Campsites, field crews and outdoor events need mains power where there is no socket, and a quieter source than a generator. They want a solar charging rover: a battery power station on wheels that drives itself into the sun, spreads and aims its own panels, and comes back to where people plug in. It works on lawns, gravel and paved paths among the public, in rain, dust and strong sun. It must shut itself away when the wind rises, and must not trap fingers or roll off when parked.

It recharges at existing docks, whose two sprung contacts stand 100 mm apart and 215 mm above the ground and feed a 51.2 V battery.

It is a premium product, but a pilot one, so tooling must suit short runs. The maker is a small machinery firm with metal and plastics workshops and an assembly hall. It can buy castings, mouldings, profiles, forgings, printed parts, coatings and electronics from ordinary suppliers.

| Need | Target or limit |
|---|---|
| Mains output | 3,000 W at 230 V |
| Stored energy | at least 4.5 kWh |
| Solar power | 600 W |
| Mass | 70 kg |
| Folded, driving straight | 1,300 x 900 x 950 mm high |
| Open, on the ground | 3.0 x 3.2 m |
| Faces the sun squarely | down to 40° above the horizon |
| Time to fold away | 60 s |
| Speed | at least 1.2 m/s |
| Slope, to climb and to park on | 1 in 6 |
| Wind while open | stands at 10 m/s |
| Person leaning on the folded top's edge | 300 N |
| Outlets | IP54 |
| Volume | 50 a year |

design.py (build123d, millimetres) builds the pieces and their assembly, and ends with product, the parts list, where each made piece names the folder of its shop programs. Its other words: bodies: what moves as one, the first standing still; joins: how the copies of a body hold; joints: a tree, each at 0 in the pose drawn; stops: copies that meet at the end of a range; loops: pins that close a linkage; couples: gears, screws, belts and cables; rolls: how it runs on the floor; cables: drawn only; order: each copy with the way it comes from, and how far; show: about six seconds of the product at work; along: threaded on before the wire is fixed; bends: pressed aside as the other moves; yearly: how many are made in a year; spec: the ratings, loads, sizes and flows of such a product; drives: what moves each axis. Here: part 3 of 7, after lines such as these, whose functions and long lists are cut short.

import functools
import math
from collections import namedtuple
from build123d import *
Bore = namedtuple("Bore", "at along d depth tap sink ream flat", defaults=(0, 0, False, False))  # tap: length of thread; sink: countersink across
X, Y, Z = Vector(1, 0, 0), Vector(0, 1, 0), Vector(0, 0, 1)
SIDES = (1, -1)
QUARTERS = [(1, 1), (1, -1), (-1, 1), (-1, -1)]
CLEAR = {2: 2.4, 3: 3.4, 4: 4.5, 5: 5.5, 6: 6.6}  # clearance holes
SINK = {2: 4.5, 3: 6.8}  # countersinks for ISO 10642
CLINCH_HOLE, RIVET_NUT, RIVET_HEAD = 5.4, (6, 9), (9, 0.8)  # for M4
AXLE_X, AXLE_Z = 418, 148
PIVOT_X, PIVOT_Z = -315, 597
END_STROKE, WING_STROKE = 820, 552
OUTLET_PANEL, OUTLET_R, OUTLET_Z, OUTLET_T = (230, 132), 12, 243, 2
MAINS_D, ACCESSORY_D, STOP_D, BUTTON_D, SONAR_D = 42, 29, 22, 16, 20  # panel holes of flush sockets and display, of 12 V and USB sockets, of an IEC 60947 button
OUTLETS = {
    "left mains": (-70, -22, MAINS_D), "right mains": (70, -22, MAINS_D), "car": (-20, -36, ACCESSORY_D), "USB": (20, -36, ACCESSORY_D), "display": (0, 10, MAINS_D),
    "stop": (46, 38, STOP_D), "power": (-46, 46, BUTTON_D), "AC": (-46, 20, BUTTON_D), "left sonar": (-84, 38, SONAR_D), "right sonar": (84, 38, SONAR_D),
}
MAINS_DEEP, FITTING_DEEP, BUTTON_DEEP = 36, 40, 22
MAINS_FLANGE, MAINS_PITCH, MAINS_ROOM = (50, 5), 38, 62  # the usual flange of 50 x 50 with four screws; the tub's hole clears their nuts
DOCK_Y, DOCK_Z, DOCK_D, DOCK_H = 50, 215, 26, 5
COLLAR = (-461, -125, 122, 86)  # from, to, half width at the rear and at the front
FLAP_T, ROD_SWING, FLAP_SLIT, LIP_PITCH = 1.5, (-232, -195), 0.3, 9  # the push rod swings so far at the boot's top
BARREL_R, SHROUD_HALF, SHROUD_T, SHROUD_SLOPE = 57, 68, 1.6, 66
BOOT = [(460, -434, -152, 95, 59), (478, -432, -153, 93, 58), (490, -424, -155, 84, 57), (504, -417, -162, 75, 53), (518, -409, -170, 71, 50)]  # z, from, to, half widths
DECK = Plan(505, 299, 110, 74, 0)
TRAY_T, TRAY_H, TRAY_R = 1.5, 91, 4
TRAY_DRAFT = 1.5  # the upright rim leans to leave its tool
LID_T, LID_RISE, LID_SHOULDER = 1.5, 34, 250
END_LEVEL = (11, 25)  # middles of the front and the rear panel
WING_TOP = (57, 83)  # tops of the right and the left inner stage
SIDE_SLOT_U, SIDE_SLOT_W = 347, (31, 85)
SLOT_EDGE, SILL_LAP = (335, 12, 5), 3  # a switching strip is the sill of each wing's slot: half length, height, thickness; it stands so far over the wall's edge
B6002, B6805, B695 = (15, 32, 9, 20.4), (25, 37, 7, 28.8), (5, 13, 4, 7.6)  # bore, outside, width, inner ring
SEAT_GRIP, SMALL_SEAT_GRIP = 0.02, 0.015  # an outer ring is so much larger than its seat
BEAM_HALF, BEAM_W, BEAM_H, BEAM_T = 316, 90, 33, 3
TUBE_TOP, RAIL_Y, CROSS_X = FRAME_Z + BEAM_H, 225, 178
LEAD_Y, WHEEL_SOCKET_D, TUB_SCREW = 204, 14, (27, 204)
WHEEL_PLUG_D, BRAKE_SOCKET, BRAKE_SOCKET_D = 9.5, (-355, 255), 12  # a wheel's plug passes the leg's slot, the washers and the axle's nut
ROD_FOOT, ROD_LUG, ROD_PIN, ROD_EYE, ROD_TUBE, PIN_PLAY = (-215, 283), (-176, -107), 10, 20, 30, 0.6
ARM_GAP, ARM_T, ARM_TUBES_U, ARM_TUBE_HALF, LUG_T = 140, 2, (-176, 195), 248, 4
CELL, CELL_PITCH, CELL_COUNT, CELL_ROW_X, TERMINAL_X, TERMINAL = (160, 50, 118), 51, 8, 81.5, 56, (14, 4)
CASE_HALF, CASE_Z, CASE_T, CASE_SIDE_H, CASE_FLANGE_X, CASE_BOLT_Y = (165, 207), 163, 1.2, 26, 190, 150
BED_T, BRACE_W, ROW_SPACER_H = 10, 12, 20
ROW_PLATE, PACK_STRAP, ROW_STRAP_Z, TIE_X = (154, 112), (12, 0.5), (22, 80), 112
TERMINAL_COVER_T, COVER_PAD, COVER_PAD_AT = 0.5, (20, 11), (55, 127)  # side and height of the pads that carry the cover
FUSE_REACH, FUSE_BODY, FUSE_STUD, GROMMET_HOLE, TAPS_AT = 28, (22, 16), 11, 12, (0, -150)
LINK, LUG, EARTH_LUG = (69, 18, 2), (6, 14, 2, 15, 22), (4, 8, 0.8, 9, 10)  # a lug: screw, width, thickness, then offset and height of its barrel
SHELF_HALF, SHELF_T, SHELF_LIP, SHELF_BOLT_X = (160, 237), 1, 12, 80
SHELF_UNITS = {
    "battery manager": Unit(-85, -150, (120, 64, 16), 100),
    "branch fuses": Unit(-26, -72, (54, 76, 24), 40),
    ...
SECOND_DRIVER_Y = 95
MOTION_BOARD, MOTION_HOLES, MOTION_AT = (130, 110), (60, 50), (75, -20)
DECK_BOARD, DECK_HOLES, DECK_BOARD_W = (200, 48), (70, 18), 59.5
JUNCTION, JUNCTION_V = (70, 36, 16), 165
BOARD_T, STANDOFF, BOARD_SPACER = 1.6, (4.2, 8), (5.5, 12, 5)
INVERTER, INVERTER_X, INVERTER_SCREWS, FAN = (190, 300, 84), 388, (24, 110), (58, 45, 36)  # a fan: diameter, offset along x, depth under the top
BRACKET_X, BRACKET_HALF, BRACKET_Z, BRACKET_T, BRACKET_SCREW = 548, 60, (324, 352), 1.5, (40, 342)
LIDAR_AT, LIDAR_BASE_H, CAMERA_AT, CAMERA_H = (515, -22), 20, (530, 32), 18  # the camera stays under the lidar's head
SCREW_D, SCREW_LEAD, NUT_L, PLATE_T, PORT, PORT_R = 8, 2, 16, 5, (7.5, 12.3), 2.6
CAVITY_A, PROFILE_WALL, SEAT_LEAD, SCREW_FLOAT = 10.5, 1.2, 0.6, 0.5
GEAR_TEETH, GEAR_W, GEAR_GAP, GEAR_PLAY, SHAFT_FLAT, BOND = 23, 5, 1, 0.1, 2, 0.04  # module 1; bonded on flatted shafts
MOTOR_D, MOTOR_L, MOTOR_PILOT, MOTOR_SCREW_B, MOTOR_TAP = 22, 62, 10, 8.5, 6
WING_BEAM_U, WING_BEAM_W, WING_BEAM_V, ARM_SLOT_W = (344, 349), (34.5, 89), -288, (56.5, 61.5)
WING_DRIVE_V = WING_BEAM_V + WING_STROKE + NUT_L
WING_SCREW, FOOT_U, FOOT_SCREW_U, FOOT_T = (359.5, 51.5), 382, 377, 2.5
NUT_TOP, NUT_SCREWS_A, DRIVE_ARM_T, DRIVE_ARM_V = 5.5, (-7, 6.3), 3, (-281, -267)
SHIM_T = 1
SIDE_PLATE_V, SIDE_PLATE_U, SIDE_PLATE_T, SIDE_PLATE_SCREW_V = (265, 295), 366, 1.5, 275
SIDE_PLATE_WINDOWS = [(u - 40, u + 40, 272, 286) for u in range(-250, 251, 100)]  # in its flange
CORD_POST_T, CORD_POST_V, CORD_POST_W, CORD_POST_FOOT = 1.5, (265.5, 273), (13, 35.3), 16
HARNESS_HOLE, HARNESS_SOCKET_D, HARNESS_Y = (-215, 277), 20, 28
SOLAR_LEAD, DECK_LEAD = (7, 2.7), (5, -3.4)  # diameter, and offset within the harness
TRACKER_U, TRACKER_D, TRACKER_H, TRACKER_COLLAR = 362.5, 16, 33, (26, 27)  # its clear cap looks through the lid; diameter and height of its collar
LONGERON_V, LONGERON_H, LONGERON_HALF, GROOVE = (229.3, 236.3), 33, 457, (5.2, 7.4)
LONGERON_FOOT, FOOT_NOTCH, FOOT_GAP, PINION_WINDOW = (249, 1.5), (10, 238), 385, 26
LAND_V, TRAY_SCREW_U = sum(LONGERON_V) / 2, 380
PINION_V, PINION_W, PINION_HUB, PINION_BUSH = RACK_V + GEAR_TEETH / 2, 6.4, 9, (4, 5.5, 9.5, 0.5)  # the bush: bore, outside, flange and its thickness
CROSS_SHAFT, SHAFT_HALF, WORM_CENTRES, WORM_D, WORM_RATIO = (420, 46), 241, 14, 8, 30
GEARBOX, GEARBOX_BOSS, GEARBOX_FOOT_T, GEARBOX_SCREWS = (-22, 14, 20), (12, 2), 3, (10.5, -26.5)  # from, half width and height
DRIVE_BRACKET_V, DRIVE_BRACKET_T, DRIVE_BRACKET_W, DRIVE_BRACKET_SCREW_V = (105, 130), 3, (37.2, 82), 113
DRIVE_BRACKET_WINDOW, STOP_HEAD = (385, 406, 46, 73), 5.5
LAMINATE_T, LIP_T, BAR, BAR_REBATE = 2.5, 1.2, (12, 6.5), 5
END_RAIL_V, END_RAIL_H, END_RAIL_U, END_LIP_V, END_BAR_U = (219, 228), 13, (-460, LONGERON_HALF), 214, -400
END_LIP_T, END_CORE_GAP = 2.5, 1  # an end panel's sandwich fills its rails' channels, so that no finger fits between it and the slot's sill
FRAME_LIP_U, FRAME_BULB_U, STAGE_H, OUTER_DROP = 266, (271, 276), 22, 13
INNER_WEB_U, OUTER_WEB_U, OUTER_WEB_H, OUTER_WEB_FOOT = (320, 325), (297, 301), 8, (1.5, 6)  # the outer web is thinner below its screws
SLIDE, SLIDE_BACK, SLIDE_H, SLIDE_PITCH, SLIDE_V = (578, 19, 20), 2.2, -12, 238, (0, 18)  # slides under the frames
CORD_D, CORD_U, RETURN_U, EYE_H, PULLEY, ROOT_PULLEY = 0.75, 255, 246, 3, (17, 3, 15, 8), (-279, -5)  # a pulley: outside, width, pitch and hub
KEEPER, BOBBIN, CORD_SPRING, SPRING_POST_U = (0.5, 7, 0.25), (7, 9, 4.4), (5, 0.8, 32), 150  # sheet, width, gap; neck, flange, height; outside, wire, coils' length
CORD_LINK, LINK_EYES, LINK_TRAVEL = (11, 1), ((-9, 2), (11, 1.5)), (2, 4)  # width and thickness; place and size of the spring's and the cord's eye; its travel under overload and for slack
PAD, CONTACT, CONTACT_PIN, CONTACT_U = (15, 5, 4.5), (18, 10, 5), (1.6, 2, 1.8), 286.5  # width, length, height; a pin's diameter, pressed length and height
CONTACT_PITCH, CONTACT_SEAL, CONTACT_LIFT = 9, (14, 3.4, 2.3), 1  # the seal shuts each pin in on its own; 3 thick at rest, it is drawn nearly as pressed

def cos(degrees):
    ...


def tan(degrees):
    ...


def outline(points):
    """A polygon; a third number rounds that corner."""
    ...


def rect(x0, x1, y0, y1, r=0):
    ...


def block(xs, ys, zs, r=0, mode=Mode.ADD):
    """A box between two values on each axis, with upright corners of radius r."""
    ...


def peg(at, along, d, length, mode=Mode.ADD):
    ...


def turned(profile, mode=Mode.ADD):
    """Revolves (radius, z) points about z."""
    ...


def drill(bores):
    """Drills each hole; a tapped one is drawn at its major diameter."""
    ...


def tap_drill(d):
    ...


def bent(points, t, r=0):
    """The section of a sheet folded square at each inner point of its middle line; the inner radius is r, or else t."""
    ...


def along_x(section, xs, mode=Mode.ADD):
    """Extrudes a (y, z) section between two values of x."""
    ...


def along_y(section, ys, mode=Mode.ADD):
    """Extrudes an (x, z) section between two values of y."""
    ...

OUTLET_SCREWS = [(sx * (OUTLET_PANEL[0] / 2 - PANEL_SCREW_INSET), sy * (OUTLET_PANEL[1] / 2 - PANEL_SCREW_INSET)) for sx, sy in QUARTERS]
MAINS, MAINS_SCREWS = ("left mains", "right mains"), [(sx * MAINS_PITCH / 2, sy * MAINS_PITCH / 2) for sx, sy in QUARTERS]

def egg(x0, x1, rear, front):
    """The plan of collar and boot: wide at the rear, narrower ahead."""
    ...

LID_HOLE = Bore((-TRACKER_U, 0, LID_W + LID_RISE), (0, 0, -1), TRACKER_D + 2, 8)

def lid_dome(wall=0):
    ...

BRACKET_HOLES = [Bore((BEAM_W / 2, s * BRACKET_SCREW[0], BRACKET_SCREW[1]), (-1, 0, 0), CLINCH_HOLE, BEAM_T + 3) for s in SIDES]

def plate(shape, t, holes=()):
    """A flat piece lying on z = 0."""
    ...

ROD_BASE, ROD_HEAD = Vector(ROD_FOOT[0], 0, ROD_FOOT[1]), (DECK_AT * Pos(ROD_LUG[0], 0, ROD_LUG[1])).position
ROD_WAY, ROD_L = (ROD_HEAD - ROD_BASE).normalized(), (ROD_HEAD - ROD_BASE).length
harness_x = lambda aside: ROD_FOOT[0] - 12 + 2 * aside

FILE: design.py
def flap_shape():
    """Closes the boot's slot. Its lips hug the push rod and fold aside as this swings; the harness is laid in through a slit."""
    slope, rod_x = ROD_WAY.X / ROD_WAY.Z, ROD_BASE.X + ROD_WAY.X / ROD_WAY.Z * (BOOT[-1][0] + FLAP_T / 2 - ROD_BASE.Z)
    r, slit = (ROD_TUBE + slope * FLAP_T) / 2 + 0.1, FLAP_SLIT / 2
    with BuildSketch() as flap:
        add(egg(*BOOT[-1][1:]))
        add(rect(PIVOT_X + BARREL_R + 0.5, 0, -COLLAR[2], COLLAR[2]), mode=Mode.INTERSECT)
        with Locations((rod_x, 0)):
            Circle(r, mode=Mode.SUBTRACT)
        add(rect(ROD_SWING[0] - r, rod_x, -slit, slit), mode=Mode.SUBTRACT)
        for x in range(round(ROD_SWING[0] - r) + 1, round(rod_x - r), LIP_PITCH):
            add(rect(x - slit, x + slit, -r - 2, r + 2), mode=Mode.SUBTRACT)
        for d, aside in (SOLAR_LEAD, DECK_LEAD):
            add(rect(harness_x(aside) - slit, harness_x(aside) + slit, HARNESS_Y, COLLAR[2]), mode=Mode.SUBTRACT)
            with Locations((harness_x(aside), HARNESS_Y)):
                Circle(d / 2, mode=Mode.SUBTRACT)
    return flap.sketch


def make_slot_flap():
    return plate(flap_shape(), FLAP_T)


# ---------------------------------------------------------------- battery and electrics

CASE_FLOOR_Z = CASE_Z + CASE_T
CELL_Z = CASE_FLOOR_Z + BED_T
TERMINAL_Z = CELL_Z + CELL[2] + TERMINAL[1]
CASE_WINDOWS = [(y - 56, y + 56, CASE_Z + 32, TUBE_TOP - 28) for y in (-134, 0, 134)]
CASE_HOLES = [Bore((sx * CROSS_X, sy * CASE_BOLT_Y, TUBE_TOP + CASE_T), (0, 0, -1), CLEAR[6], 3) for sx, sy in QUARTERS]


def make_battery_case():
    """A sling that hangs between the cross tubes; its closed floor shields the cells."""
    t = CASE_T
    x, z, top = CASE_HALF[0] - t / 2, CASE_Z + t / 2, TUBE_TOP + t / 2
    with BuildPart() as case:
        along_y(bent([(-CASE_FLANGE_X, top), (-x, top), (-x, z), (x, z), (x, top), (CASE_FLANGE_X, top)], t), (-CASE_HALF[1], CASE_HALF[1]))
        for window in CASE_WINDOWS:
            along_x(rect(*window, 12), (-CASE_FLANGE_X, CASE_FLANGE_X), Mode.SUBTRACT)
        drill(CASE_HOLES)
    return case.part


def case_side_shape():
    """Seen from the side: a cross brace, which keeps the sling from swinging."""
    half, low, top = CASE_HALF[0] - CASE_T, CASE_FLOOR_Z + CASE_SIDE_H, TUBE_TOP - 3
    x, middle, slope = half - BRACE_W, (low + top) / 2, math.atan2(top - low, 2 * (half - BRACE_W))
    dx, dz = BRACE_W / 2 / math.sin(slope), BRACE_W / 2 / math.cos(slope)
    with BuildSketch() as side:
        add(outline([(-half, CASE_FLOOR_Z, CASE_T), (half, CASE_FLOOR_Z, CASE_T), (half, top), (x - dx, top), (0, middle + dz, 10), (dx - x, top), (-half, top)]))
        add(outline([(dx - x, low, 3), (x - dx, low, 3), (0, middle - dz, 10)]), mode=Mode.SUBTRACT)
        for s in SIDES:
            add(outline([(s * x, low + dz, 5), (s * x, top - dz, 5), (s * dx, middle, 5)]), mode=Mode.SUBTRACT)
    return side.sketch


def make_case_side():
    return plate(case_side_shape(), CASE_T)


ROW_GAP = 2 * CELL_ROW_X - CELL[0]


def row_spacer_shape():
    half = (CELL_COUNT * CELL_PITCH - 10) / 2
    return rect(-half, half, -ROW_SPACER_H, 0, 2)


def make_row_spacer():
    """Props the tops of the two rows of cells against each other."""
    return plate(row_spacer_shape(), ROW_GAP)


def make_cell_pad():
    with BuildPart() as pad:
        block((5 - CELL[0] / 2, CELL[0] / 2 - 5), (0, CELL_PITCH - CELL[1]), (2, CELL[2] - 2))
    return pad.part


ROW_HALF = (CELL_COUNT - 1) * CELL_PITCH / 2 + CELL[1] / 2


def make_cell_bed():
    """Crushes before the cells do, if a stone dents the case."""
    x = CELL_ROW_X + CELL[0] / 2
    with BuildPart() as bed:
        block((-x, x), (-ROW_HALF, ROW_HALF), (0, BED_T))
    return bed.part


def row_plate_shape():
    return rect(-ROW_PLATE[0] / 2, ROW_PLATE[0] / 2, CELL[2] - ROW_PLATE[1], CELL[2], 3)


def make_row_plate():
    return plate(row_plate_shape(), CASE_T)


def make_row_strap():
    """Draws a row of cells together between its two plates."""
    (wide, thick), x, y = PACK_STRAP, CELL[0] / 2, ROW_HALF + CASE_T
    with BuildPart() as strap:
        for grow, mode in ((thick, Mode.ADD), (0, Mode.SUBTRACT)):
            block((-x - grow, x + grow), (-y - grow, y + grow), (0, wide), 3 + grow, mode)
    return strap.part


def make_tie_strap():
    """Runs over a row and under the case, and holds the cells down."""
    (wide, thick), top = PACK_STRAP, CELL_Z + CELL[2]
    with BuildPart() as strap:
        for grow, mode in ((thick, Mode.ADD), (0, Mode.SUBTRACT)):
            side = [(CASE_HALF[1] + grow, CASE_Z - grow), (CASE_HALF[1] + grow, CELL_Z + CELL[2] / 2), (ROW_HALF + CASE_T + 2 * thick + grow, top + grow)]
            along_x(outline(side + [(-y, z) for y, z in side[::-1]]), (-wide / 2, wide / 2), mode)
    return strap.part


def make_main_fuse():
    """Bolts straight on the pack's plus pole, so that no lead is unfused."""
    side, high = FUSE_BODY
    with BuildPart() as fuse:
        block((-LINK[1] / 2, FUSE_REACH), (-LINK[1] / 2, LINK[1] / 2), (0, LINK[2]), 4)
        block((FUSE_REACH - side / 2, FUSE_REACH + side / 2), (-side / 2, side / 2), (0, high), 2)
        peg((FUSE_REACH, 0, high), Z, 6, FUSE_STUD)
        drill([Bore((0, 0, 0), Z, CLEAR[6], LINK[2])])
    return fuse.part


def make_cell():
    with BuildPart() as cell:
        block((-CELL[0] / 2, CELL[0] / 2), (-CELL[1] / 2, CELL[1] / 2), (0, CELL[2]), 3)
        for s in SIDES:
            peg((s * TERMINAL_X, 0, CELL[2]), Z, *TERMINAL)
            peg((s * TERMINAL_X, 0, CELL[2] + TERMINAL[1]), -Z, 6, 10, Mode.SUBTRACT)
    return cell.part


def link_shape():
    with BuildSketch() as link:
        RectangleRounded(*LINK[:2], 4)
        with GridLocations(CELL_PITCH, 0, 2, 1):
            Circle(CLEAR[6] / 2, mode=Mode.SUBTRACT)
    return link.sketch


def make_cell_link():
    return plate(link_shape(), LINK[2])


def ring_lug(size):
    d, wide, thick, reach, high = size
    with BuildPart() as lug:
        block((-wide / 2, wide / 2), (-wide / 2, reach), (0, thick), d / 2)
        peg((0, reach, 0), Z, 1.5 * d, high)
        drill([Bore((0, 0, 0), Z, CLEAR[d], thick), Bore((0, reach, high), -Z, d, 0.6 * high)])
    return lug.part


SHELF_BASE = TUBE_TOP + RIVET_HEAD[1]
SHELF_Z = SHELF_BASE + SHELF_T
SHELF_PLACES = [*SHELF_UNITS.values(), SHELF_UNITS["wheel driver"]._replace(y=SECOND_DRIVER_Y)]
shelf_hole = lambda x, y, d: Bore((x, y, SHELF_BASE), (0, 0, 1), d, 3)
UNIT_HOLES = [shelf_hole(unit.x + s * unit.screws / 2, unit.y, CLEAR[4]) for unit in SHELF_PLACES for s in SIDES]
STANDOFF_HOLES = [shelf_hole(MOTION_AT[0] + sx * MOTION_HOLES[0], MOTION_AT[1] + sy * MOTION_HOLES[1], STANDOFF[0]) for sx, sy in QUARTERS]
SHELF_BOLTS = [shelf_hole(sx * SHELF_BOLT_X, sy * RAIL_Y, CLEAR[4]) for sx, sy in QUARTERS]
INNER_TERMINAL, POLE_Y = CELL_ROW_X - TERMINAL_X, CELL[1] / 2 - ROW_HALF
LEAD_HOLES = [shelf_hole(x, y, GROMMET_HOLE) for x, y in ((INNER_TERMINAL + FUSE_REACH, POLE_Y - LUG[3]), (-INNER_TERMINAL, POLE_Y - LUG[3]), TAPS_AT)]  # over the two lugs, and for the cells' taps
SHELF_WINDOWS = [(74, 144, -212, -156), (-144, -44, -214, -190), (6, 34, 48, 212), (-32, -4, -20, 92), (114, 144, -144, -86), (14, 36, -170, -86), *[(u.x - u.screws / 2 + 12, u.x + u.screws / 2 - 12, u.y - u.size[1] / 2 + 8, u.y + u.size[1] / 2 - 8) for u in SHELF_PLACES if u.screws >= 70], (MOTION_AT[0] - 45, MOTION_AT[0] + 45, MOTION_AT[1] - 38, MOTION_AT[1] + 38)]


def terminal_cover_shape():
    """Lies over all links and terminals; the fuse, the minus lug and the taps come up through it."""
    x, (plus, minus, taps), side = CELL_ROW_X + CELL[0] / 2, (b.at[:2] for b in LEAD_HOLES), FUSE_BODY[0] + 2
    with BuildSketch() as cover:
        add(rect(-x, x, -ROW_HALF, ROW_HALF, 6))
        with Locations((plus[0], POLE_Y)):
            RectangleRounded(side, side, 2, mode=Mode.SUBTRACT)
        with Locations(minus):
            Circle(GROMMET_HOLE / 2, mode=Mode.SUBTRACT)
        with Locations((taps[0], taps[1] + GROMMET_HOLE)):
            SlotCenterToCenter(2 * GROMMET_HOLE, GROMMET_HOLE, 90, mode=Mode.SUBTRACT)
    return cover.sketch


def make_terminal_cover():
    return plate(terminal_cover_shape(), TERMINAL_COVER_T)


def make_cover_pad():
    side, high = COVER_PAD
    with BuildPart() as pad:
        block((-side / 2, side / 2), (-side / 2, side / 2), (0, high))
    return pad.part


def make_shelf():
    x, z = SHELF_HALF[0] - SHELF_T / 2, SHELF_BASE + SHELF_T / 2
    with BuildPart() as shelf:
        along_y(bent([(-x, SHELF_BASE + SHELF_LIP), (-x, z), (x, z), (x, SHELF_BASE + SHELF_LIP)], SHELF_T), (-SHELF_HALF[1], SHELF_HALF[1]))
        for x0, x1, y0, y1 in SHELF_WINDOWS:
            block((x0, x1), (y0, y1), (SHELF_BASE, SHELF_Z), 8, Mode.SUBTRACT)
        drill(UNIT_HOLES + STANDOFF_HOLES + SHELF_BOLTS + LEAD_HOLES)
    return shelf.part


def boxed_unit(name):
    """A bought unit in a finned case, with two tapped holes underneath."""
    length, width, high = SHELF_UNITS[name].size
    with BuildPart() as unit:
        block((-length / 2, length / 2), (-width / 2, width / 2), (0, high), 3)
        if length >= 70 and width >= 60:
            with Locations((0, 0, high)), GridLocations(0, 8, 1, int(width // 8) - 1):
                Box(length - 16, 4, 8, mode=Mode.SUBTRACT)
        drill([Bore((s * SHELF_UNITS[name].screws / 2, 0, 0), Z, 4, 9) for s in SIDES])
    return unit.part


def make_inverter():
    """Hangs under the front beam; the fans at its ends blow through a tunnel in its heat sink, which is shut off from its circuits."""
    length, width, high = INVERTER
    with BuildPart() as inverter:
        block((-length / 2, length / 2), (-width / 2, width / 2), (-high, 0), 6)
        with Locations((0, 0, -high)), GridLocations(10, 0, 17, 1):
            Box(6, width, 24, mode=Mode.SUBTRACT)
        for sx, sy in QUARTERS:
            peg((sx * FAN[1], sy * width / 2, -FAN[2]), -Y * sy, FAN[0], 4, Mode.SUBTRACT)
            peg((AXLE_X - INVERTER_X + sx * INVERTER_SCREWS[0], sy * INVERTER_SCREWS[1], 0), -Z, 5, 12, Mode.SUBTRACT)
    return inverter.part


def board(size, holes):
    shape = rect(-size[0] / 2, size[0] / 2, -size[1] / 2, size[1] / 2)
    return plate(shape, BOARD_T, [Bore((sx * holes[0], sy * holes[1], 0), Z, 3.2, BOARD_T) for sx, sy in QUARTERS])


def make_motion_board():
    return board(MOTION_BOARD, MOTION_HOLES)


def make_deck_board():
    return board(DECK_BOARD, DECK_HOLES)


BRACKET_FACE = AXLE_X + BEAM_W / 2
SENSOR_Z, SENSOR_PITCH = BRACKET_Z[0] + BRACKET_T, 24
SENSOR_HOLES = [Bore((x, y + s * SENSOR_PITCH / 2, BRACKET_Z[0]), (0, 0, 1), CLEAR[3], 3) for x, y in (LIDAR_AT, CAMERA_AT) for s in SIDES]


def make_sensor_bracket():
    x, z = BRACKET_FACE + BRACKET_T / 2, BRACKET_Z[0] + BRACKET_T / 2
    with BuildPart() as bracket:
        along_y(bent([(x, BRACKET_Z[1]), (x, z), (BRACKET_X, z)], BRACKET_T), (-BRACKET_HALF, BRACKET_HALF))
        drill(SENSOR_HOLES + [Bore((BRACKET_FACE, *b.at[1:]), X, CLEAR[4], 3) for b in BRACKET_HOLES])
    return bracket.part


def make_lidar():
    with BuildPart() as lidar:
        block((-19, 19), (-19, 19), (0, LIDAR_BASE_H), 4)
        peg((0, 0, LIDAR_BASE_H), Z, 35, 15)
        drill([Bore((0, s * SENSOR_PITCH / 2, 0), Z, 3, 7) for s in SIDES])
    return lidar.part


def make_camera():
    with BuildPart() as camera:
        block((-10, 10), (-18, 18), (0, CAMERA_H), 3)
        peg((10, 0, CAMERA_H - 7), X, 12, 18)
        drill([Bore((0, s * SENSOR_PITCH / 2, 0), Z, 3, 7) for s in SIDES])
    return camera.part


def outlet_shape():
    sockets = [(OUTLETS[name][0] + x, OUTLETS[name][1] + y, CLEAR[3]) for name in MAINS for x, y in MAINS_SCREWS]
    with BuildSketch() as panel:
        RectangleRounded(*OUTLET_PANEL, OUTLET_R)
        for x, y, d in [*OUTLETS.values(), *[(x, y, CLEAR[4]) for x, y in OUTLET_SCREWS], *sockets]:
            with Locations((x, y)):
                Circle(d / 2, mode=Mode.SUBTRACT)
    return panel.sketch

def make_outlet_panel():
    return plate(outlet_shape(), OUTLET_T)


def make_mains_socket():
    """Its flange lies on the outlet panel, whose face is z = 0."""
    (side, high), d = MAINS_FLANGE, MAINS_D - 0.4
    with BuildPart() as socket:
        block((-side / 2, side / 2), (-side / 2, side / 2), (0, high), 4)
        peg((0, 0, 0), -Z, d, MAINS_DEEP)
        peg((0, 0, -MAINS_DEEP), Z, d - 3, 12, Mode.SUBTRACT)
        peg((0, 0, high), -Z, MAINS_D - 2, 1.5, Mode.SUBTRACT)  # its rubber flap lies in here
        drill([Bore((x, y, 0), Z, CLEAR[3], high) for x, y in MAINS_SCREWS])
    return socket.part


def panel_fitting(d, bezel, high, deep, mouth=0):
    """A socket or button that snaps into the outlet panel, whose face is z = 0."""
    r, back = d / 2 - 0.1, -OUTLET_T - 0.1
    with BuildPart() as fitting:
        turned([(0, high), (bezel / 2, high, 1.5), (bezel / 2, 0), (r, 0), (r, back), (r + 0.6, back), (r - 0.2, back - 4), (r - 0.2, -deep), (r - 1.6, -deep), (r - 1.6, -deep + 12), (0, -deep + 12)])
        if mouth:
            peg((0, 0, high), -Z, mouth, 1.5, Mode.SUBTRACT)  # its rubber flap lies in here
    return fitting.part


DOCK_STUD = 16
DOCK_PROFILE = [(2.3, -DOCK_STUD), (3, 0.7 - DOCK_STUD), (3, 0), (DOCK_D / 2, 0), (DOCK_D / 2, DOCK_H - 1.5), (DOCK_D / 2 - 1.5, DOCK_H)]


def make_dock_contact():
    with BuildPart() as contact:
        turned([(0, -DOCK_STUD), *DOCK_PROFILE, (0, DOCK_H)])
    return contact.part


def grommet(hole, wall, bore):
    with BuildPart() as piece:
        turned([(bore / 2, -1.5), (hole / 2 + 1.5, -1.5), (hole / 2 + 1.5, 0), (hole / 2, 0), (hole / 2, wall), (hole / 2 + 0.7, wall), (hole / 2 - 0.5, wall + 2.5), (bore / 2, wall + 2.5)])
    return piece.part


SOCKET_NOSE, SOCKET_BACK, PLUG_L = 10, 8, 32


def bulkhead_socket(hole, wall):
    """Snaps into a wall whose outer face is z = 0; its plug comes from below."""
    r, nose = hole / 2, hole / 2 - 1
    outside = [(nose - 0.6, -SOCKET_NOSE), (nose, 1 - SOCKET_NOSE), (nose, -6), (nose - 0.5, -6), (nose - 0.5, -4), (nose, -4), (nose, -1.5), (r + 1.5, -1.5), (r + 1.5, 0), (r - 0.1, 0)]
    with BuildPart() as socket:
        turned([(0, -SOCKET_NOSE), *outside, (r - 0.1, wall + 0.1), (r + 0.5, wall + 0.1), (r - 0.3, wall + 3), (r - 0.3, wall + SOCKET_BACK), (0, wall + SOCKET_BACK)])
    return socket.part


def bulkhead_plug(hole):
    r, bore = hole / 2 + 1, hole / 2 - 0.95
    catch = [(bore, -SOCKET_NOSE), (bore, -5.9), (bore - 0.45, -5.9), (bore, -4.1), (bore, -1.5)]
    with BuildPart() as plug:
        turned([(0, -SOCKET_NOSE), *catch, (r, -1.5), (r, 10 - PLUG_L), (r - 2, -PLUG_L), (0, -PLUG_L)])
    return plug.part


PLUG_TIP, PLUG_CATCH = 2, (-6, -4)


def make_wheel_socket():
    """Snaps into the beam, whose underside is z = 0; the plug goes inside it."""
    r, bore, (low, high) = WHEEL_SOCKET_D / 2, WHEEL_PLUG_D / 2 + 0.05, PLUG_CATCH
    inside = [(0, PLUG_TIP), (bore, PLUG_TIP), (bore, high - 0.1), (bore - 0.45, high - 0.1), (bore, low + 0.1), (bore, 0.5 - SOCKET_NOSE), (bore + 0.5, -SOCKET_NOSE)]
    outside = [(r, -SOCKET_NOSE), (r, -1.5), (r + 1.5, -1.5), (r + 1.5, 0), (r - 0.1, 0), (r - 0.1, BEAM_T + 0.1), (r + 0.5, BEAM_T + 0.1), (r - 0.3, BEAM_T + 3), (r - 0.3, BEAM_T + SOCKET_BACK)]
    with BuildPart() as socket:
        turned([*inside, *outside, (0, BEAM_T + SOCKET_BACK)])
    return socket.part


def make_wheel_plug():
    r, (low, high) = WHEEL_PLUG_D / 2, PLUG_CATCH
    with BuildPart() as plug:
        turned([(0, PLUG_TIP), (r - 0.6, PLUG_TIP), (r, PLUG_TIP - 1), (r, high), (r - 0.5, high), (r - 0.5, low), (r, low), (r, 8 - PLUG_L), (r - 1, -PLUG_L), (0, -PLUG_L)])
    return plug.part


# ---------------------------------------------------------------- screw drives: x outward (a), y up (b), z along the screw

PLATE_B, OUTER_A = LONGERON_H / 2, CAVITY_A + PROFILE_WALL
PLATE_A = (-10, 12)
PLATE_SCREWS = [Bore((PORT[0], s * PORT[1], PLATE_T), (0, 0, -1), CLEAR[3], PLATE_T + 2, sink=SINK[3]) for s in SIDES]
MOTOR_SCREWS = [Bore((GEAR_TEETH, s * MOTOR_SCREW_B, PLATE_T), (0, 0, -1), CLEAR[2], PLATE_T + 2, sink=SINK[2]) for s in SIDES]
PLATE_SHOULDER, MOTOR_PLATE_A = 10, GEAR_TEETH + MOTOR_D / 2


def bearing_plate_shape(motor):
    nose = [(MOTOR_PLATE_A, -MOTOR_D / 2 - 1, 5), (MOTOR_PLATE_A, MOTOR_D / 2 + 1, 5)] if motor else []
    r = 0 if motor else 1
    return outline([(PLATE_A[0], -PLATE_B, 2), (PLATE_A[1], -PLATE_B, r), *nose, (PLATE_A[1], PLATE_B, r), (PLATE_A[0], PLATE_B, 2)])


def bearing_plate(motor):
    with BuildPart() as piece:
        extrude(bearing_plate_shape(motor), PLATE_T)
        drill([Bore((0, 0, 0), Z, B695[1] - SMALL_SEAT_GRIP, B695[2], sink=B695[1] + SEAT_LEAD), Bore((0, 0, 0), Z, PLATE_SHOULDER, PLATE_T), *PLATE_SCREWS])
        if motor:
            drill([Bore((GEAR_TEETH, 0, 0), Z, MOTOR_PILOT, PLATE_T), *MOTOR_SCREWS])
    return piece.part


def make_tail_plate():
    return bearing_plate(False)


def make_motor_plate():
    return bearing_plate(True)


GEAR_Z = PLATE_T + GEAR_GAP


def shaft_section(play=0):
    with BuildSketch(mode=Mode.PRIVATE) as section:
        Circle((B695[0] + play) / 2)
        add(rect(SHAFT_FLAT + play / 2, B695[0], -B695[0], B695[0]), mode=Mode.SUBTRACT)
    return section.sketch


def gear_shape():
    """Involute teeth of module 1 and 20 degrees; a tooth points along x."""
    pitch = GEAR_TEETH / 2
    base, involute = pitch * cos(20), lambda a: math.tan(a) - a
    half = lambda r: (math.pi / 2 - GEAR_PLAY) / GEAR_TEETH + involute(math.radians(20)) - involute(math.acos(min(base / r, 1)))
    with BuildSketch() as gear:
        with BuildLine():
            for k in range(GEAR_TEETH):
                spot = lambda r, a, k=k: (r * math.cos(2 * math.pi * k / GEAR_TEETH + a), r * math.sin(2 * math.pi * k / GEAR_TEETH + a))
                root, gap = pitch - 1.25, 2 * math.pi / GEAR_TEETH
                for s in SIDES:
                    Line(spot(root, s * (half(base) + 0.012)), spot(base, s * half(base)))
                    ThreePointArc(*[spot(r, s * half(r)) for r in (base, pitch, pitch + 1)])
                Line(*[spot(pitch + 1, s * half(pitch + 1)) for s in SIDES])
                Line(spot(root, half(base) + 0.012), spot(root, gap - half(base) - 0.012))
        make_face()
    return gear.sketch


def make_gear():
    with BuildPart() as gear:
        extrude(gear_shape(), GEAR_W)
        extrude(shaft_section(BOND), GEAR_W, mode=Mode.SUBTRACT)
    return gear.part


def make_wing_lead_screw():
    """z = 0 at the motor plate; its tail floats in the bearing."""
    run, end, r, j = WING_STROKE + NUT_L - SCREW_FLOAT, WING_STROKE + NUT_L + B695[2], SCREW_D / 2, B695[0] / 2
    with BuildPart() as screw:
        extrude(Plane.XY.offset(GEAR_Z) * shaft_section(), GEAR_W)
        turned([(0, GEAR_Z), (j, GEAR_Z), (j, 0), (r - 0.6, 0), (r, -0.6), (r, 0.6 - run), (r - 0.6, -run), (j, -run), (j, -end), (0, -end)])
    return screw.part


def make_slide_motor():
    with BuildPart() as motor:
        turned([(2.55, 1.5), (MOTOR_PILOT / 2 - 0.03, 1.5), (MOTOR_PILOT / 2 - 0.03, 0), (MOTOR_D / 2, 0), (MOTOR_D / 2, -24), (MOTOR_D / 2 - 0.3, -24), (MOTOR_D / 2 - 0.3, -MOTOR_L), (0, -MOTOR_L), (0, -12), (2.55, -12)])
        drill([Bore((0, s * MOTOR_SCREW_B, 0), -Z, 2, MOTOR_TAP) for s in SIDES])
    return motor.part


def make_slide_motor_shaft():
    with BuildPart() as shaft:
        peg((0, 0, -11.95), Z, B695[0], 11.95 + GEAR_Z)
        extrude(Plane.XY.offset(GEAR_Z) * shaft_section(), GEAR_W)
    return shaft.part


def make_wing_nut():
    with BuildPart() as nut:
        block((0.3 - CAVITY_A, CAVITY_A - 0.3), (-7, NUT_TOP), (-NUT_L, 0))
        drill([Bore((0, 0, 0), -Z, SCREW_D + 0.1, NUT_L), *[Bore((a, NUT_TOP, -NUT_L / 2), -Y, 3, 9) for a in NUT_SCREWS_A]])
    return nut.part


def screw_ports(x, y):
    """Two open ports on the outer wall of a profile whose screw lies at (x, y)."""
    for s in SIDES:
        px, py = x + PORT[0], y + s * PORT[1]
        add(rect(px - PORT_R, x + CAVITY_A + 0.5, py - PORT_R, py + PORT_R, 0.5))
        with Locations((px, py)):
            Circle(tap_drill(3) / 2, mode=Mode.SUBTRACT)
        add(rect(px - PORT_R - 0.1, px, py - 0.6, py + 0.6), mode=Mode.SUBTRACT)


WING_WALL_U = WING_SCREW[0] + OUTER_A
SLIDE_W = [top + SLIDE_H for top in WING_TOP]


def wing_beam_section():
    """(u, w). The drive arm passes between its two lips, which carry the slides; the upper lip is one wall of a closed cell."""
    (face, back), (low, high), t = WING_BEAM_U, WING_BEAM_W, PROFILE_WALL
    with BuildSketch() as section:
        add(outline([(face, low), (FOOT_U, low), (FOOT_U, low + FOOT_T), (WING_WALL_U, low + FOOT_T), (WING_WALL_U, high), (face, high)]))
        add(rect(face + 2, WING_WALL_U - t, low + t, high - t), mode=Mode.SUBTRACT)
        for w0, w1 in [(w - 4, w + 4) for w in SLIDE_W] + [(high - 7, high - 1)]:
            add(rect(face + 1, back, w0, w1))
        add(rect(face, back, *ARM_SLOT_W), mode=Mode.SUBTRACT)
        add(rect(face, WING_WALL_U, *(WING_SCREW[1] + PORT[1] + PORT_R + dw for dw in (-0.6, t - 0.6))))
        for w in (DECK_BOARD_W + s * DECK_HOLES[1] for s in SIDES):
            add(rect(WING_WALL_U - 4, WING_WALL_U, w - 2.5, w + 2.5))
        screw_ports(*WING_SCREW)
    return section.sketch


slide_screws = lambda middle: [middle + k * SLIDE_PITCH for k in (-1, 0, 1)]
LIP_U, TRACKER_PITCH = sum(WING_BEAM_U) / 2, 24
FOOT_HOLES = [Bore((FOOT_SCREW_U, s * LAND_V, WING_BEAM_W[0] + FOOT_T), (0, 0, -1), CLEAR[4], FOOT_T + 2) for s in SIDES]
BOARD_POSTS = [Bore((WING_WALL_U, sv * DECK_HOLES[0], DECK_BOARD_W + sw * DECK_HOLES[1]), (-1, 0, 0), 3, 9, 8) for sv, sw in QUARTERS]
BRACKET_TAPS = [b._replace(at=(WING_WALL_U, DRIVE_BRACKET_SCREW_V, b.at[2])) for b in BOARD_POSTS[:2]]
WING_BEAM_HOLES = [
    *FOOT_HOLES,
    *BOARD_POSTS,
    *BRACKET_TAPS,
    *[Bore((WING_BEAM_U[0], v, w), (1, 0, 0), 3, 7, 6) for w in SLIDE_W for v in slide_screws(0)],
    *[Bore((LIP_U, s * v, WING_BEAM_W[1]), (0, 0, -1), 3, 9, 8) for s in SIDES for v in (SIDE_PLATE_SCREW_V, TRACKER_PITCH / 2)],
    *[Bore((WING_SCREW[0] + PORT[0], v, WING_SCREW[1] + s * PORT[1]), (0, way, 0), 3, 12, 10) for s in SIDES for v, way in ((WING_BEAM_V, 1), (WING_DRIVE_V, -1))],
]


def make_wing_beam():
    with BuildPart() as beam:
        along_y(wing_beam_section(), (WING_BEAM_V, WING_DRIVE_V))
        drill(WING_BEAM_HOLES)
    return beam.part


WEB_U, ARM_W = sum(INNER_WEB_U) / 2, WING_SCREW[1] + NUT_TOP
NUT_V = WING_BEAM_V + NUT_L / 2


def drive_arm_shape():
    root, (v0, v1) = WEB_U - 7, DRIVE_ARM_V
    return outline([(root, NUT_V - NUT_L / 2 + 1, 2), (WING_SCREW[0] + CAVITY_A - 0.3, NUT_V - NUT_L / 2 + 1), (WING_SCREW[0] + CAVITY_A - 0.3, NUT_V + NUT_L / 2 - 1), (WING_BEAM_U[0], NUT_V + NUT_L / 2 - 1, 3), (WEB_U + 8, v1 + 6, 3), (root, v1 + 6, 2)])


def drive_arm_holes(from_above):
    sunk = lambda u, v, top: Bore((u, v, DRIVE_ARM_T * top), (0, 0, -1 if top else 1), CLEAR[3], DRIVE_ARM_T + 2, sink=SINK[3])
    return [sunk(WING_SCREW[0] + a, NUT_V, True) for a in NUT_SCREWS_A] + [sunk(WEB_U, v, from_above) for v in DRIVE_ARM_V]


def make_lower_drive_arm():
    return plate(drive_arm_shape(), DRIVE_ARM_T, drive_arm_holes(True))


def make_upper_drive_arm():
    return plate(drive_arm_shape(), DRIVE_ARM_T, drive_arm_holes(False))


def drive_shim_shape():
    with BuildSketch() as shim:
        add(rect(WING_SCREW[0] - CAVITY_A + 0.3, WING_SCREW[0] + CAVITY_A - 0.3, NUT_V - NUT_L / 2 + 1, NUT_V + NUT_L / 2 - 1, 1))
        with Locations(*[(WING_SCREW[0] + a, NUT_V) for a in NUT_SCREWS_A]):
            Circle(CLEAR[3] / 2, mode=Mode.SUBTRACT)
    return shim.sketch


def make_drive_shim():
    return plate(drive_shim_shape(), SHIM_T)


CORD_H = -LIP_T - BAR[1] - KEEPER[0] - PULLEY[1] / 2
SIDE_PLATE_W = {1: WING_TOP[0] - STAGE_H - 2, -1: WING_TOP[0] + 1}  # lower edges, left and right
SILL_W = [top - STAGE_H - 1 for top in WING_TOP[::-1]]  # left and right
WING_WINDOW = (-WING_BEAM_U[0] - 1, WING_BEAM_U[0] + 1, SILL_W[0] - SILL_LAP, WING_TOP[1] + 0.8)
LEDGE_W = WING_BEAM_W[1] + SIDE_PLATE_T  # top of both side plates, under the fixed laminate
SIDE_PLATE_SCREWS = [Bore((s * LIP_U, SIDE_PLATE_SCREW_V, LEDGE_W), (0, 0, -1), CLEAR[3], 3) for s in SIDES]
cord_eye = lambda u, w: Bore((u, SIDE_PLATE_V[1], w), (0, -1, 0), 1, 3)  # a ferrule is swaged on the cord outside it
CORD_EYES = {1: [cord_eye(CORD_U, WING_TOP[1] + EYE_H)], -1: [cord_eye(-RETURN_U, WING_TOP[1] + CORD_H), cord_eye(CORD_U, WING_TOP[0] + EYE_H)]}
DRIVER_HOLES = [Bore((WEB_U, v + WING_STROKE, LEDGE_W), (0, 0, -1), 8, 5) for v in DRIVE_ARM_V]  # the way to the lower drive arm's screws


def side_plate(side):
    """Closes the slot beside a wing, anchors the cords and backs the tray's rim; drawn on the left."""
    t = SIDE_PLATE_T
    v, w = SIDE_PLATE_V[1] - t / 2, LEDGE_W - t / 2
    with BuildPart() as piece:
        along_x(bent([(v, SIDE_PLATE_W[side]), (v, w), (SIDE_PLATE_V[0], w)], t), (-SIDE_PLATE_U, SIDE_PLATE_U))
        if side > 0:
            along_y(rect(*WING_WINDOW, 1), (v - t, v + t), Mode.SUBTRACT)
        for u0, u1, v0, v1 in SIDE_PLATE_WINDOWS:
            block((u0, u1), (v0, v1), (LEDGE_W - t, LEDGE_W), 5, Mode.SUBTRACT)
        drill(SIDE_PLATE_SCREWS + CORD_EYES[side] + DRIVER_HOLES * (side < 0))
    return piece.part


def make_rim_bead():
    """Bonds the narrow rim over a wing's slot to the side plate behind it."""
    low, high = SIDE_SLOT_W[1], LEDGE_W - 2 * SIDE_PLATE_T
    wall = lambda w: (DECK.half_width - TRAY_T - (TRAY_H - w) * tan(TRAY_DRAFT), w)
    with BuildPart() as bead:
        along_x(outline([(SIDE_PLATE_V[1], low), wall(low), wall(high), (SIDE_PLATE_V[1], high)]), (-SIDE_SLOT_U, SIDE_SLOT_U))
    return bead.part


LEVEL_B, LONGERON_W = (END_LEVEL[1] - END_LEVEL[0]) / 2, TRAY_T + PLATE_B
LAND_H = PLATE_B - LEVEL_B - GROOVE[1] / 2
POST_EYE = Bore((-RETURN_U - CORD_POST_T / 2, sum(CORD_POST_V) / 2, WING_TOP[0] + CORD_H), (1, 0, 0), 2, 3)
POST_SCREW_U, POST_SCREW_B = CORD_POST_FOOT - RETURN_U - 6, (0, PLATE_B - LAND_H / 2)
CORD_POST_HOLES = [Bore((POST_SCREW_U, LONGERON_V[1] + CORD_POST_T, LONGERON_W + b), (0, -1, 0), CLEAR[3], 3) for b in POST_SCREW_B]


def cord_post_shape(wall=LONGERON_V[1]):
    """(v, w), from the wall outward."""
    (neck, face), (low, top), tip = CORD_POST_V, CORD_POST_W, POST_EYE.at[2] + 4
    return outline([(wall, low), (face - 20, low, 6), (face, top - 10, 6), (face, tip, 2), (neck, tip, 2), (neck, top, 2), (wall, top)])


def make_cord_post():
    """Screwed to the left longeron; it anchors the right wing's outward cord."""
    t, foot = CORD_POST_T, CORD_POST_FOOT - RETURN_U
    v = LONGERON_V[1] + t / 2
    with BuildPart() as piece:
        extrude(bent([(foot, v), (-RETURN_U, v), (-RETURN_U, CORD_POST_V[1])], t), WING_TOP[0])
        along_x(cord_post_shape(), (-RETURN_U - t, foot), Mode.INTERSECT)
        drill([POST_EYE, *CORD_POST_HOLES])
    return piece.part


def make_left_side_plate():
    return side_plate(1)


def make_right_side_plate():
    return side_plate(-1)


def make_reed_switch():
    with BuildPart() as switch:
        block((-7, 7), (-3.5, 3.5), (0, 4), 1)
    return switch.part


def make_junction_box():
    length, width, high = JUNCTION
    with BuildPart() as box:
        block((-length / 2, length / 2), (-width / 2, width / 2), (0, high), 4)
    return box.part


def make_light_tracker():
    """Four photodiodes round a shade cross, under a clear cap that lies flush in the lid."""
    reach = TRACKER_U - LIP_U
    with BuildPart() as tracker:
        peg((reach, 0, 0), Z, TRACKER_D, TRACKER_H)
        fillet(tracker.edges().sort_by(Axis.Z)[-1], 2)
        peg((reach, 0, TRACKER_COLLAR[1]), -Z, TRACKER_COLLAR[0], 2)
        block((-4, reach + TRACKER_D / 2 + 1), (-17, 17), (0, 4), 3)
        drill([Bore((0, s * TRACKER_PITCH / 2, 0), Z, CLEAR[3], 4) for s in SIDES])
    return tracker.part


def make_tracker_seal():
    """Sticks under the lid, and is drawn as this presses it on the tracker's collar."""
    d, high = TRACKER_COLLAR
    foot = (-TRACKER_U, 0, WING_BEAM_W[1] + high)
    with BuildPart() as seal:
        peg(foot, Z, d, TRACKER_H)
        add(lid_dome(LID_T), mode=Mode.INTERSECT)
        peg(foot, Z, LID_HOLE.d, TRACKER_H, Mode.SUBTRACT)
    return seal.part


# ---------------------------------------------------------------- rack drives of the end panels

PINION_U = [s * CROSS_SHAFT[0] + WORM_CENTRES for s in SIDES]  # along a longeron: the pinion of its own panel, then that of the other
PINION_HALF = PLATE_B - GEARBOX_BOSS[1] - 0.1


def longeron_section():
    """(v, w) about its middle height: a groove for each panel, closed at the back, and a foot that carries the pinions' bushes."""
    (inner, back), (toe, foot) = LONGERON_V, LONGERON_FOOT
    with BuildSketch() as section:
        add(outline([(inner, -PLATE_B), (toe, -PLATE_B), (toe, foot - PLATE_B), (back, foot - PLATE_B), (back, PLATE_B), (inner, PLATE_B)]))
        with Locations((0, LEVEL_B), (0, -LEVEL_B)):
            add(rect(inner, inner + GROOVE[0], -GROOVE[1] / 2, GROOVE[1] / 2), mode=Mode.SUBTRACT)
        add(rect(inner, inner + 4, -1.6, 1.6), mode=Mode.SUBTRACT)
    return section.sketch


def longeron_holes(way):
    land = lambda u, s, d: Bore((u, LAND_V, s * PLATE_B), (0, 0, -s), d, LAND_H + 2.5, LAND_H + 1.5)
    above = [land(s * FOOT_SCREW_U, 1, 4) for s in SIDES] + [land(u + x, 1, 3) for u in PINION_U for x in GEARBOX_SCREWS]
    below = [land(way * u, -1, 4) for u in (-TRAY_SCREW_U, *ARM_TUBES_U, TRAY_SCREW_U)] + [Bore((u, PINION_V, -PLATE_B), (0, 0, 1), PINION_BUSH[1], 4, ream=True) for u in PINION_U]
    return above + below + [Bore((POST_SCREW_U, LONGERON_V[1], b), (0, -1, 0), 3, 9.5, 8.5) for b in POST_SCREW_B if way > 0]


def pinion_windows(way):
    """(u, w): the pinions reach their racks through these."""
    return [rect(u - PINION_WINDOW / 2, u + PINION_WINDOW / 2, b - GROOVE[1] / 2, b + GROOVE[1] / 2, 3.5) for u, b in zip(PINION_U, (-way * LEVEL_B, way * LEVEL_B))]


def longeron(way):
    """Its own panel is the front (1) or the rear (-1) one. The foot is left only under the pinions."""
    (long, back), toe = FOOT_NOTCH, LONGERON_FOOT[0]
    with BuildPart() as piece:
        along_x(longeron_section(), (-LONGERON_HALF, LONGERON_HALF))
        for window in pinion_windows(way):
            along_y(window, LONGERON_V, Mode.SUBTRACT)
        for us in ((-LONGERON_HALF, long - LONGERON_HALF), (-FOOT_GAP, FOOT_GAP), (LONGERON_HALF - long, LONGERON_HALF)):
            block(us, (back, toe), (-PLATE_B, 0), mode=Mode.SUBTRACT)
        drill(longeron_holes(way))
    return piece.part


def make_left_longeron():
    return longeron(1)


def make_right_longeron():
    return longeron(-1)


def make_pinion():
    """Slips on the gearbox's flatted shaft; turned over, it serves the upper groove."""
    with BuildPart() as pinion:
        peg((0, 0, -PINION_HALF), Z, PINION_HUB, 2 * PINION_HALF)
        extrude(Plane.XY.offset(-LEVEL_B) * gear_shape(), PINION_W / 2, both=True)
        extrude(shaft_section(BOND), PINION_HALF, both=True, mode=Mode.SUBTRACT)
    return pinion.part


def make_pinion_bush():
    bore, outside, flange, thick = PINION_BUSH
    with BuildPart() as bush:
        turned([(bore / 2, -LONGERON_FOOT[1]), (outside / 2 - 0.2, -LONGERON_FOOT[1]), (outside / 2 + 0.02, 0.3 - LONGERON_FOOT[1]), (outside / 2 + 0.02, 0), (flange / 2, 0), (flange / 2, thick), (bore / 2, thick)])
    return bush.part


WORM_Z, WHEEL_R = CROSS_SHAFT[1] - TRAY_T - LONGERON_H, WORM_CENTRES - WORM_D / 2 - 0.1
GEARBOX_HOLES = [Bore((x, LAND_V - PINION_V, GEARBOX_FOOT_T), (0, 0, -1), CLEAR[3], GEARBOX_FOOT_T) for x in GEARBOX_SCREWS]


def make_gearbox_case():
    """Stands on the longeron, about its output shaft."""
    (back, half, high), worm = GEARBOX, lambda length: (-WORM_CENTRES, -length / 2, WORM_Z)
    with BuildPart() as case:
        block((GEARBOX_SCREWS[1] - 3.5, half), (-half, half), (0, GEARBOX_FOOT_T), 3)
        block((back, -2 * WORM_CENTRES - back), (-half, half), (0, high), 2)
        peg((0, 0, 0), Z, 2 * WHEEL_R + 4, high)
        peg((0, 0, 0), -Z, *GEARBOX_BOSS)
        peg((0, 0, WORM_Z - 3.05), Z, 2 * WHEEL_R + 1, 6.1, Mode.SUBTRACT)
        peg((0, 0, WORM_Z), -Z, B695[0] + 0.05, high, Mode.SUBTRACT)
        peg(worm(half + 0.1), Y, WORM_D + 0.4, half + 0.1, Mode.SUBTRACT)
        peg(worm(2 * half), Y, WORM_D - 0.95, 2 * half, Mode.SUBTRACT)
        drill(GEARBOX_HOLES)
    return case.part


def make_gearbox_shaft():
    """The worm wheel on its shaft, whose tip runs in the bush."""
    r, shoulder, tip = B695[0] / 2, -PLATE_B - PINION_HALF, PINION_BUSH[0] / 2 - 0.02
    with BuildPart() as shaft:
        turned([(0, WORM_Z + 3), (WHEEL_R, WORM_Z + 3), (WHEEL_R, WORM_Z - 3), (r, WORM_Z - 3), (r, shoulder), (tip, shoulder), (tip, 0.6 - LONGERON_H), (tip - 0.4, 0.2 - LONGERON_H), (0, 0.2 - LONGERON_H)])
        block((SHAFT_FLAT, 2 * r), (-r, r), (shoulder, -GEARBOX_BOSS[1]), mode=Mode.SUBTRACT)
    return shaft.part


def make_worm():
    half = GEARBOX[1]
    with BuildPart() as worm:
        peg((0, 0, -half), Z, WORM_D - 1, 2 * half)
        peg((0, 0, -half / 2), Z, WORM_D, half)
        extrude(shaft_section(), half, both=True, mode=Mode.SUBTRACT)
    return worm.part


def make_cross_shaft():
    with BuildPart() as shaft:
        extrude(shaft_section(-BOND), SHAFT_HALF, both=True)
    return shaft.part


BAR_PORT = ((BAR[0] - BAR_REBATE) / 2, -BAR[1] / 2)
END_TOP = END_RAIL_H / 2 - END_LIP_T  # top of an end panel's laminate and root bar
ROOT_U = END_BAR_U + END_STROKE
STOP_V, NOSE_U = DRIVE_BRACKET_V[1] - DRIVE_BRACKET_T / 2, (ROOT_U + BAR_PORT[0] + STOP_HEAD / 2, ROOT_U + PAD[1] + CONTACT_PIN[1] + CONTACT[1])
FLANGE_HOLES = [Bore((WING_WALL_U + DRIVE_BRACKET_T, *b.at[1:]), b.along, CLEAR[3], DRIVE_BRACKET_T + 2) for b in BRACKET_TAPS]
bracket_hole = lambda du, dw, d, **more: Bore((CROSS_SHAFT[0] + du, DRIVE_BRACKET_V[1] - DRIVE_BRACKET_T, CROSS_SHAFT[1] + dw), (0, 1, 0), d, DRIVE_BRACKET_T + 5, **more)
END_MOTOR_SCREWS = [bracket_hole(s * MOTOR_SCREW_B, GEAR_TEETH, CLEAR[2], sink=SINK[2]) for s in SIDES]
DRIVE_BRACKET_HOLES = [bracket_hole(0, 0, B695[1] - SMALL_SEAT_GRIP, sink=B695[1] + SEAT_LEAD, ream=True), bracket_hole(0, GEAR_TEETH, MOTOR_PILOT, ream=True), *END_MOTOR_SCREWS, *FLANGE_HOLES]


def drive_bracket_shape(level, root=WING_WALL_U):
    """(u, w), from its root forward. Its nose stops the panel, and carries the contact."""
    (low, high), (stop, front), nose = DRIVE_BRACKET_W, NOSE_U, level + END_TOP + CONTACT_LIFT
    with BuildSketch() as shape:
        add(outline([(root, low), (stop, low, 3), (stop, nose), (front, nose, 2), (front, high, 10), (root, high)]))
        add(rect(*DRIVE_BRACKET_WINDOW, 5), mode=Mode.SUBTRACT)
    return shape.sketch


def drive_bracket(level):
    u = WING_WALL_U + DRIVE_BRACKET_T / 2
    with BuildPart() as bracket:
        extrude(bent([(u, DRIVE_BRACKET_V[0]), (u, STOP_V), (NOSE_U[1], STOP_V)], DRIVE_BRACKET_T), DRIVE_BRACKET_W[1])
        along_y(drive_bracket_shape(level), DRIVE_BRACKET_V, Mode.INTERSECT)
        drill(DRIVE_BRACKET_HOLES)
    return bracket.part


def make_front_drive_bracket():
    return drive_bracket(END_LEVEL[0])


def make_rear_drive_bracket():
    return drive_bracket(END_LEVEL[1])


# A panel that has run out docks on two spring pins, so that no lead moves with it; the pins' tips meet the pad on y = 0


def make_contact_pad():
    wide, long, high = PAD
    with BuildPart() as pad:
        block((-wide / 2, wide / 2), (-long, 0), (0, high), 0.5)
    return pad.part


def make_contact_plunger():
    (wide, long, high), (d, out, up) = CONTACT, CONTACT_PIN
    with BuildPart() as plunger:
        along_x(outline([(out, 0), (out + long, 0), (out + long, high - SIDE_PLATE_T), (out + long - SIDE_PLATE_T, high), (out, high)]), (-wide / 2, wide / 2))
        for s in SIDES:
            peg((s * CONTACT_PITCH / 2, 0, up), Y, d, out)
    return plunger.part


def make_contact_seal():
    (wide, high, thick), (d, out, up) = CONTACT_SEAL, CONTACT_PIN
    with BuildPart() as seal:
        along_y(rect(-wide / 2, wide / 2, up - high / 2, up + high / 2, 1), (out - thick, out))
        drill([Bore((s * CONTACT_PITCH / 2, out, up), -Y, d + 0.2, thick) for s in SIDES])
    return seal.part


def make_contact_mount():
    """Hangs an outer stage's plunger under the inner stage's flange, out of the rain."""
    wide, long, high = CONTACT
    with BuildPart() as mount:
        block((-wide / 2, wide / 2), (CONTACT_PIN[1], CONTACT_PIN[1] + long), (high, OUTER_DROP - LIP_T - CONTACT_LIFT), 1)
    return mount.part


# ---------------------------------------------------------------- panels, as stowed


def bar_section():
    """Its outer edge on y = 0 and its top on z = 0; the laminate lies in the rebate."""
    ledge = BAR[0] - BAR_REBATE
    return outline([(0, 0), (ledge, 0), (ledge, -LAMINATE_T), (BAR[0], -LAMINATE_T), (BAR[0], -LAMINATE_T - 1.8), (ledge, -LAMINATE_T - 1.8), (ledge, -BAR[1]), (0, -BAR[1])])


def bar_holes(half, taps):
    ends = [Bore((s * half, *BAR_PORT), (-s, 0, 0), 3, 11, 9) for s in SIDES]
    return ends + [Bore((u, BAR_PORT[0], 0), (0, 0, -1), 3, BAR[1] + 2, BAR[1] + 1) for u in taps]


TIP_PULLEY_U = RETURN_U - PULLEY[2] / 2
SPRING_EYE_X = BOBBIN[1] / 2 + CORD_SPRING[0] / 2 + CORD_SPRING[2]
LINK_POST_U = SPRING_POST_U + SPRING_EYE_X + CORD_SPRING[0] / 2 + 0.1 - LINK_EYES[0][0]
BOBBIN_U = (CORD_U, RETURN_U - PULLEY[2] - BOBBIN[0] / 2, LINK_POST_U)  # the return cord ends on the first; the outward cord runs round the second to the link and its spring
ANCHOR_TAPS, CORD_BAR_TAPS = (*BOBBIN_U, SPRING_POST_U, 0), (-TIP_PULLEY_U, 0)  # a stage stop sits in the middle of each


def cross_bar(half, taps=()):
    with BuildPart() as bar:
        along_x(bar_section(), (-half, half))
        drill(bar_holes(half, taps))
    return bar.part
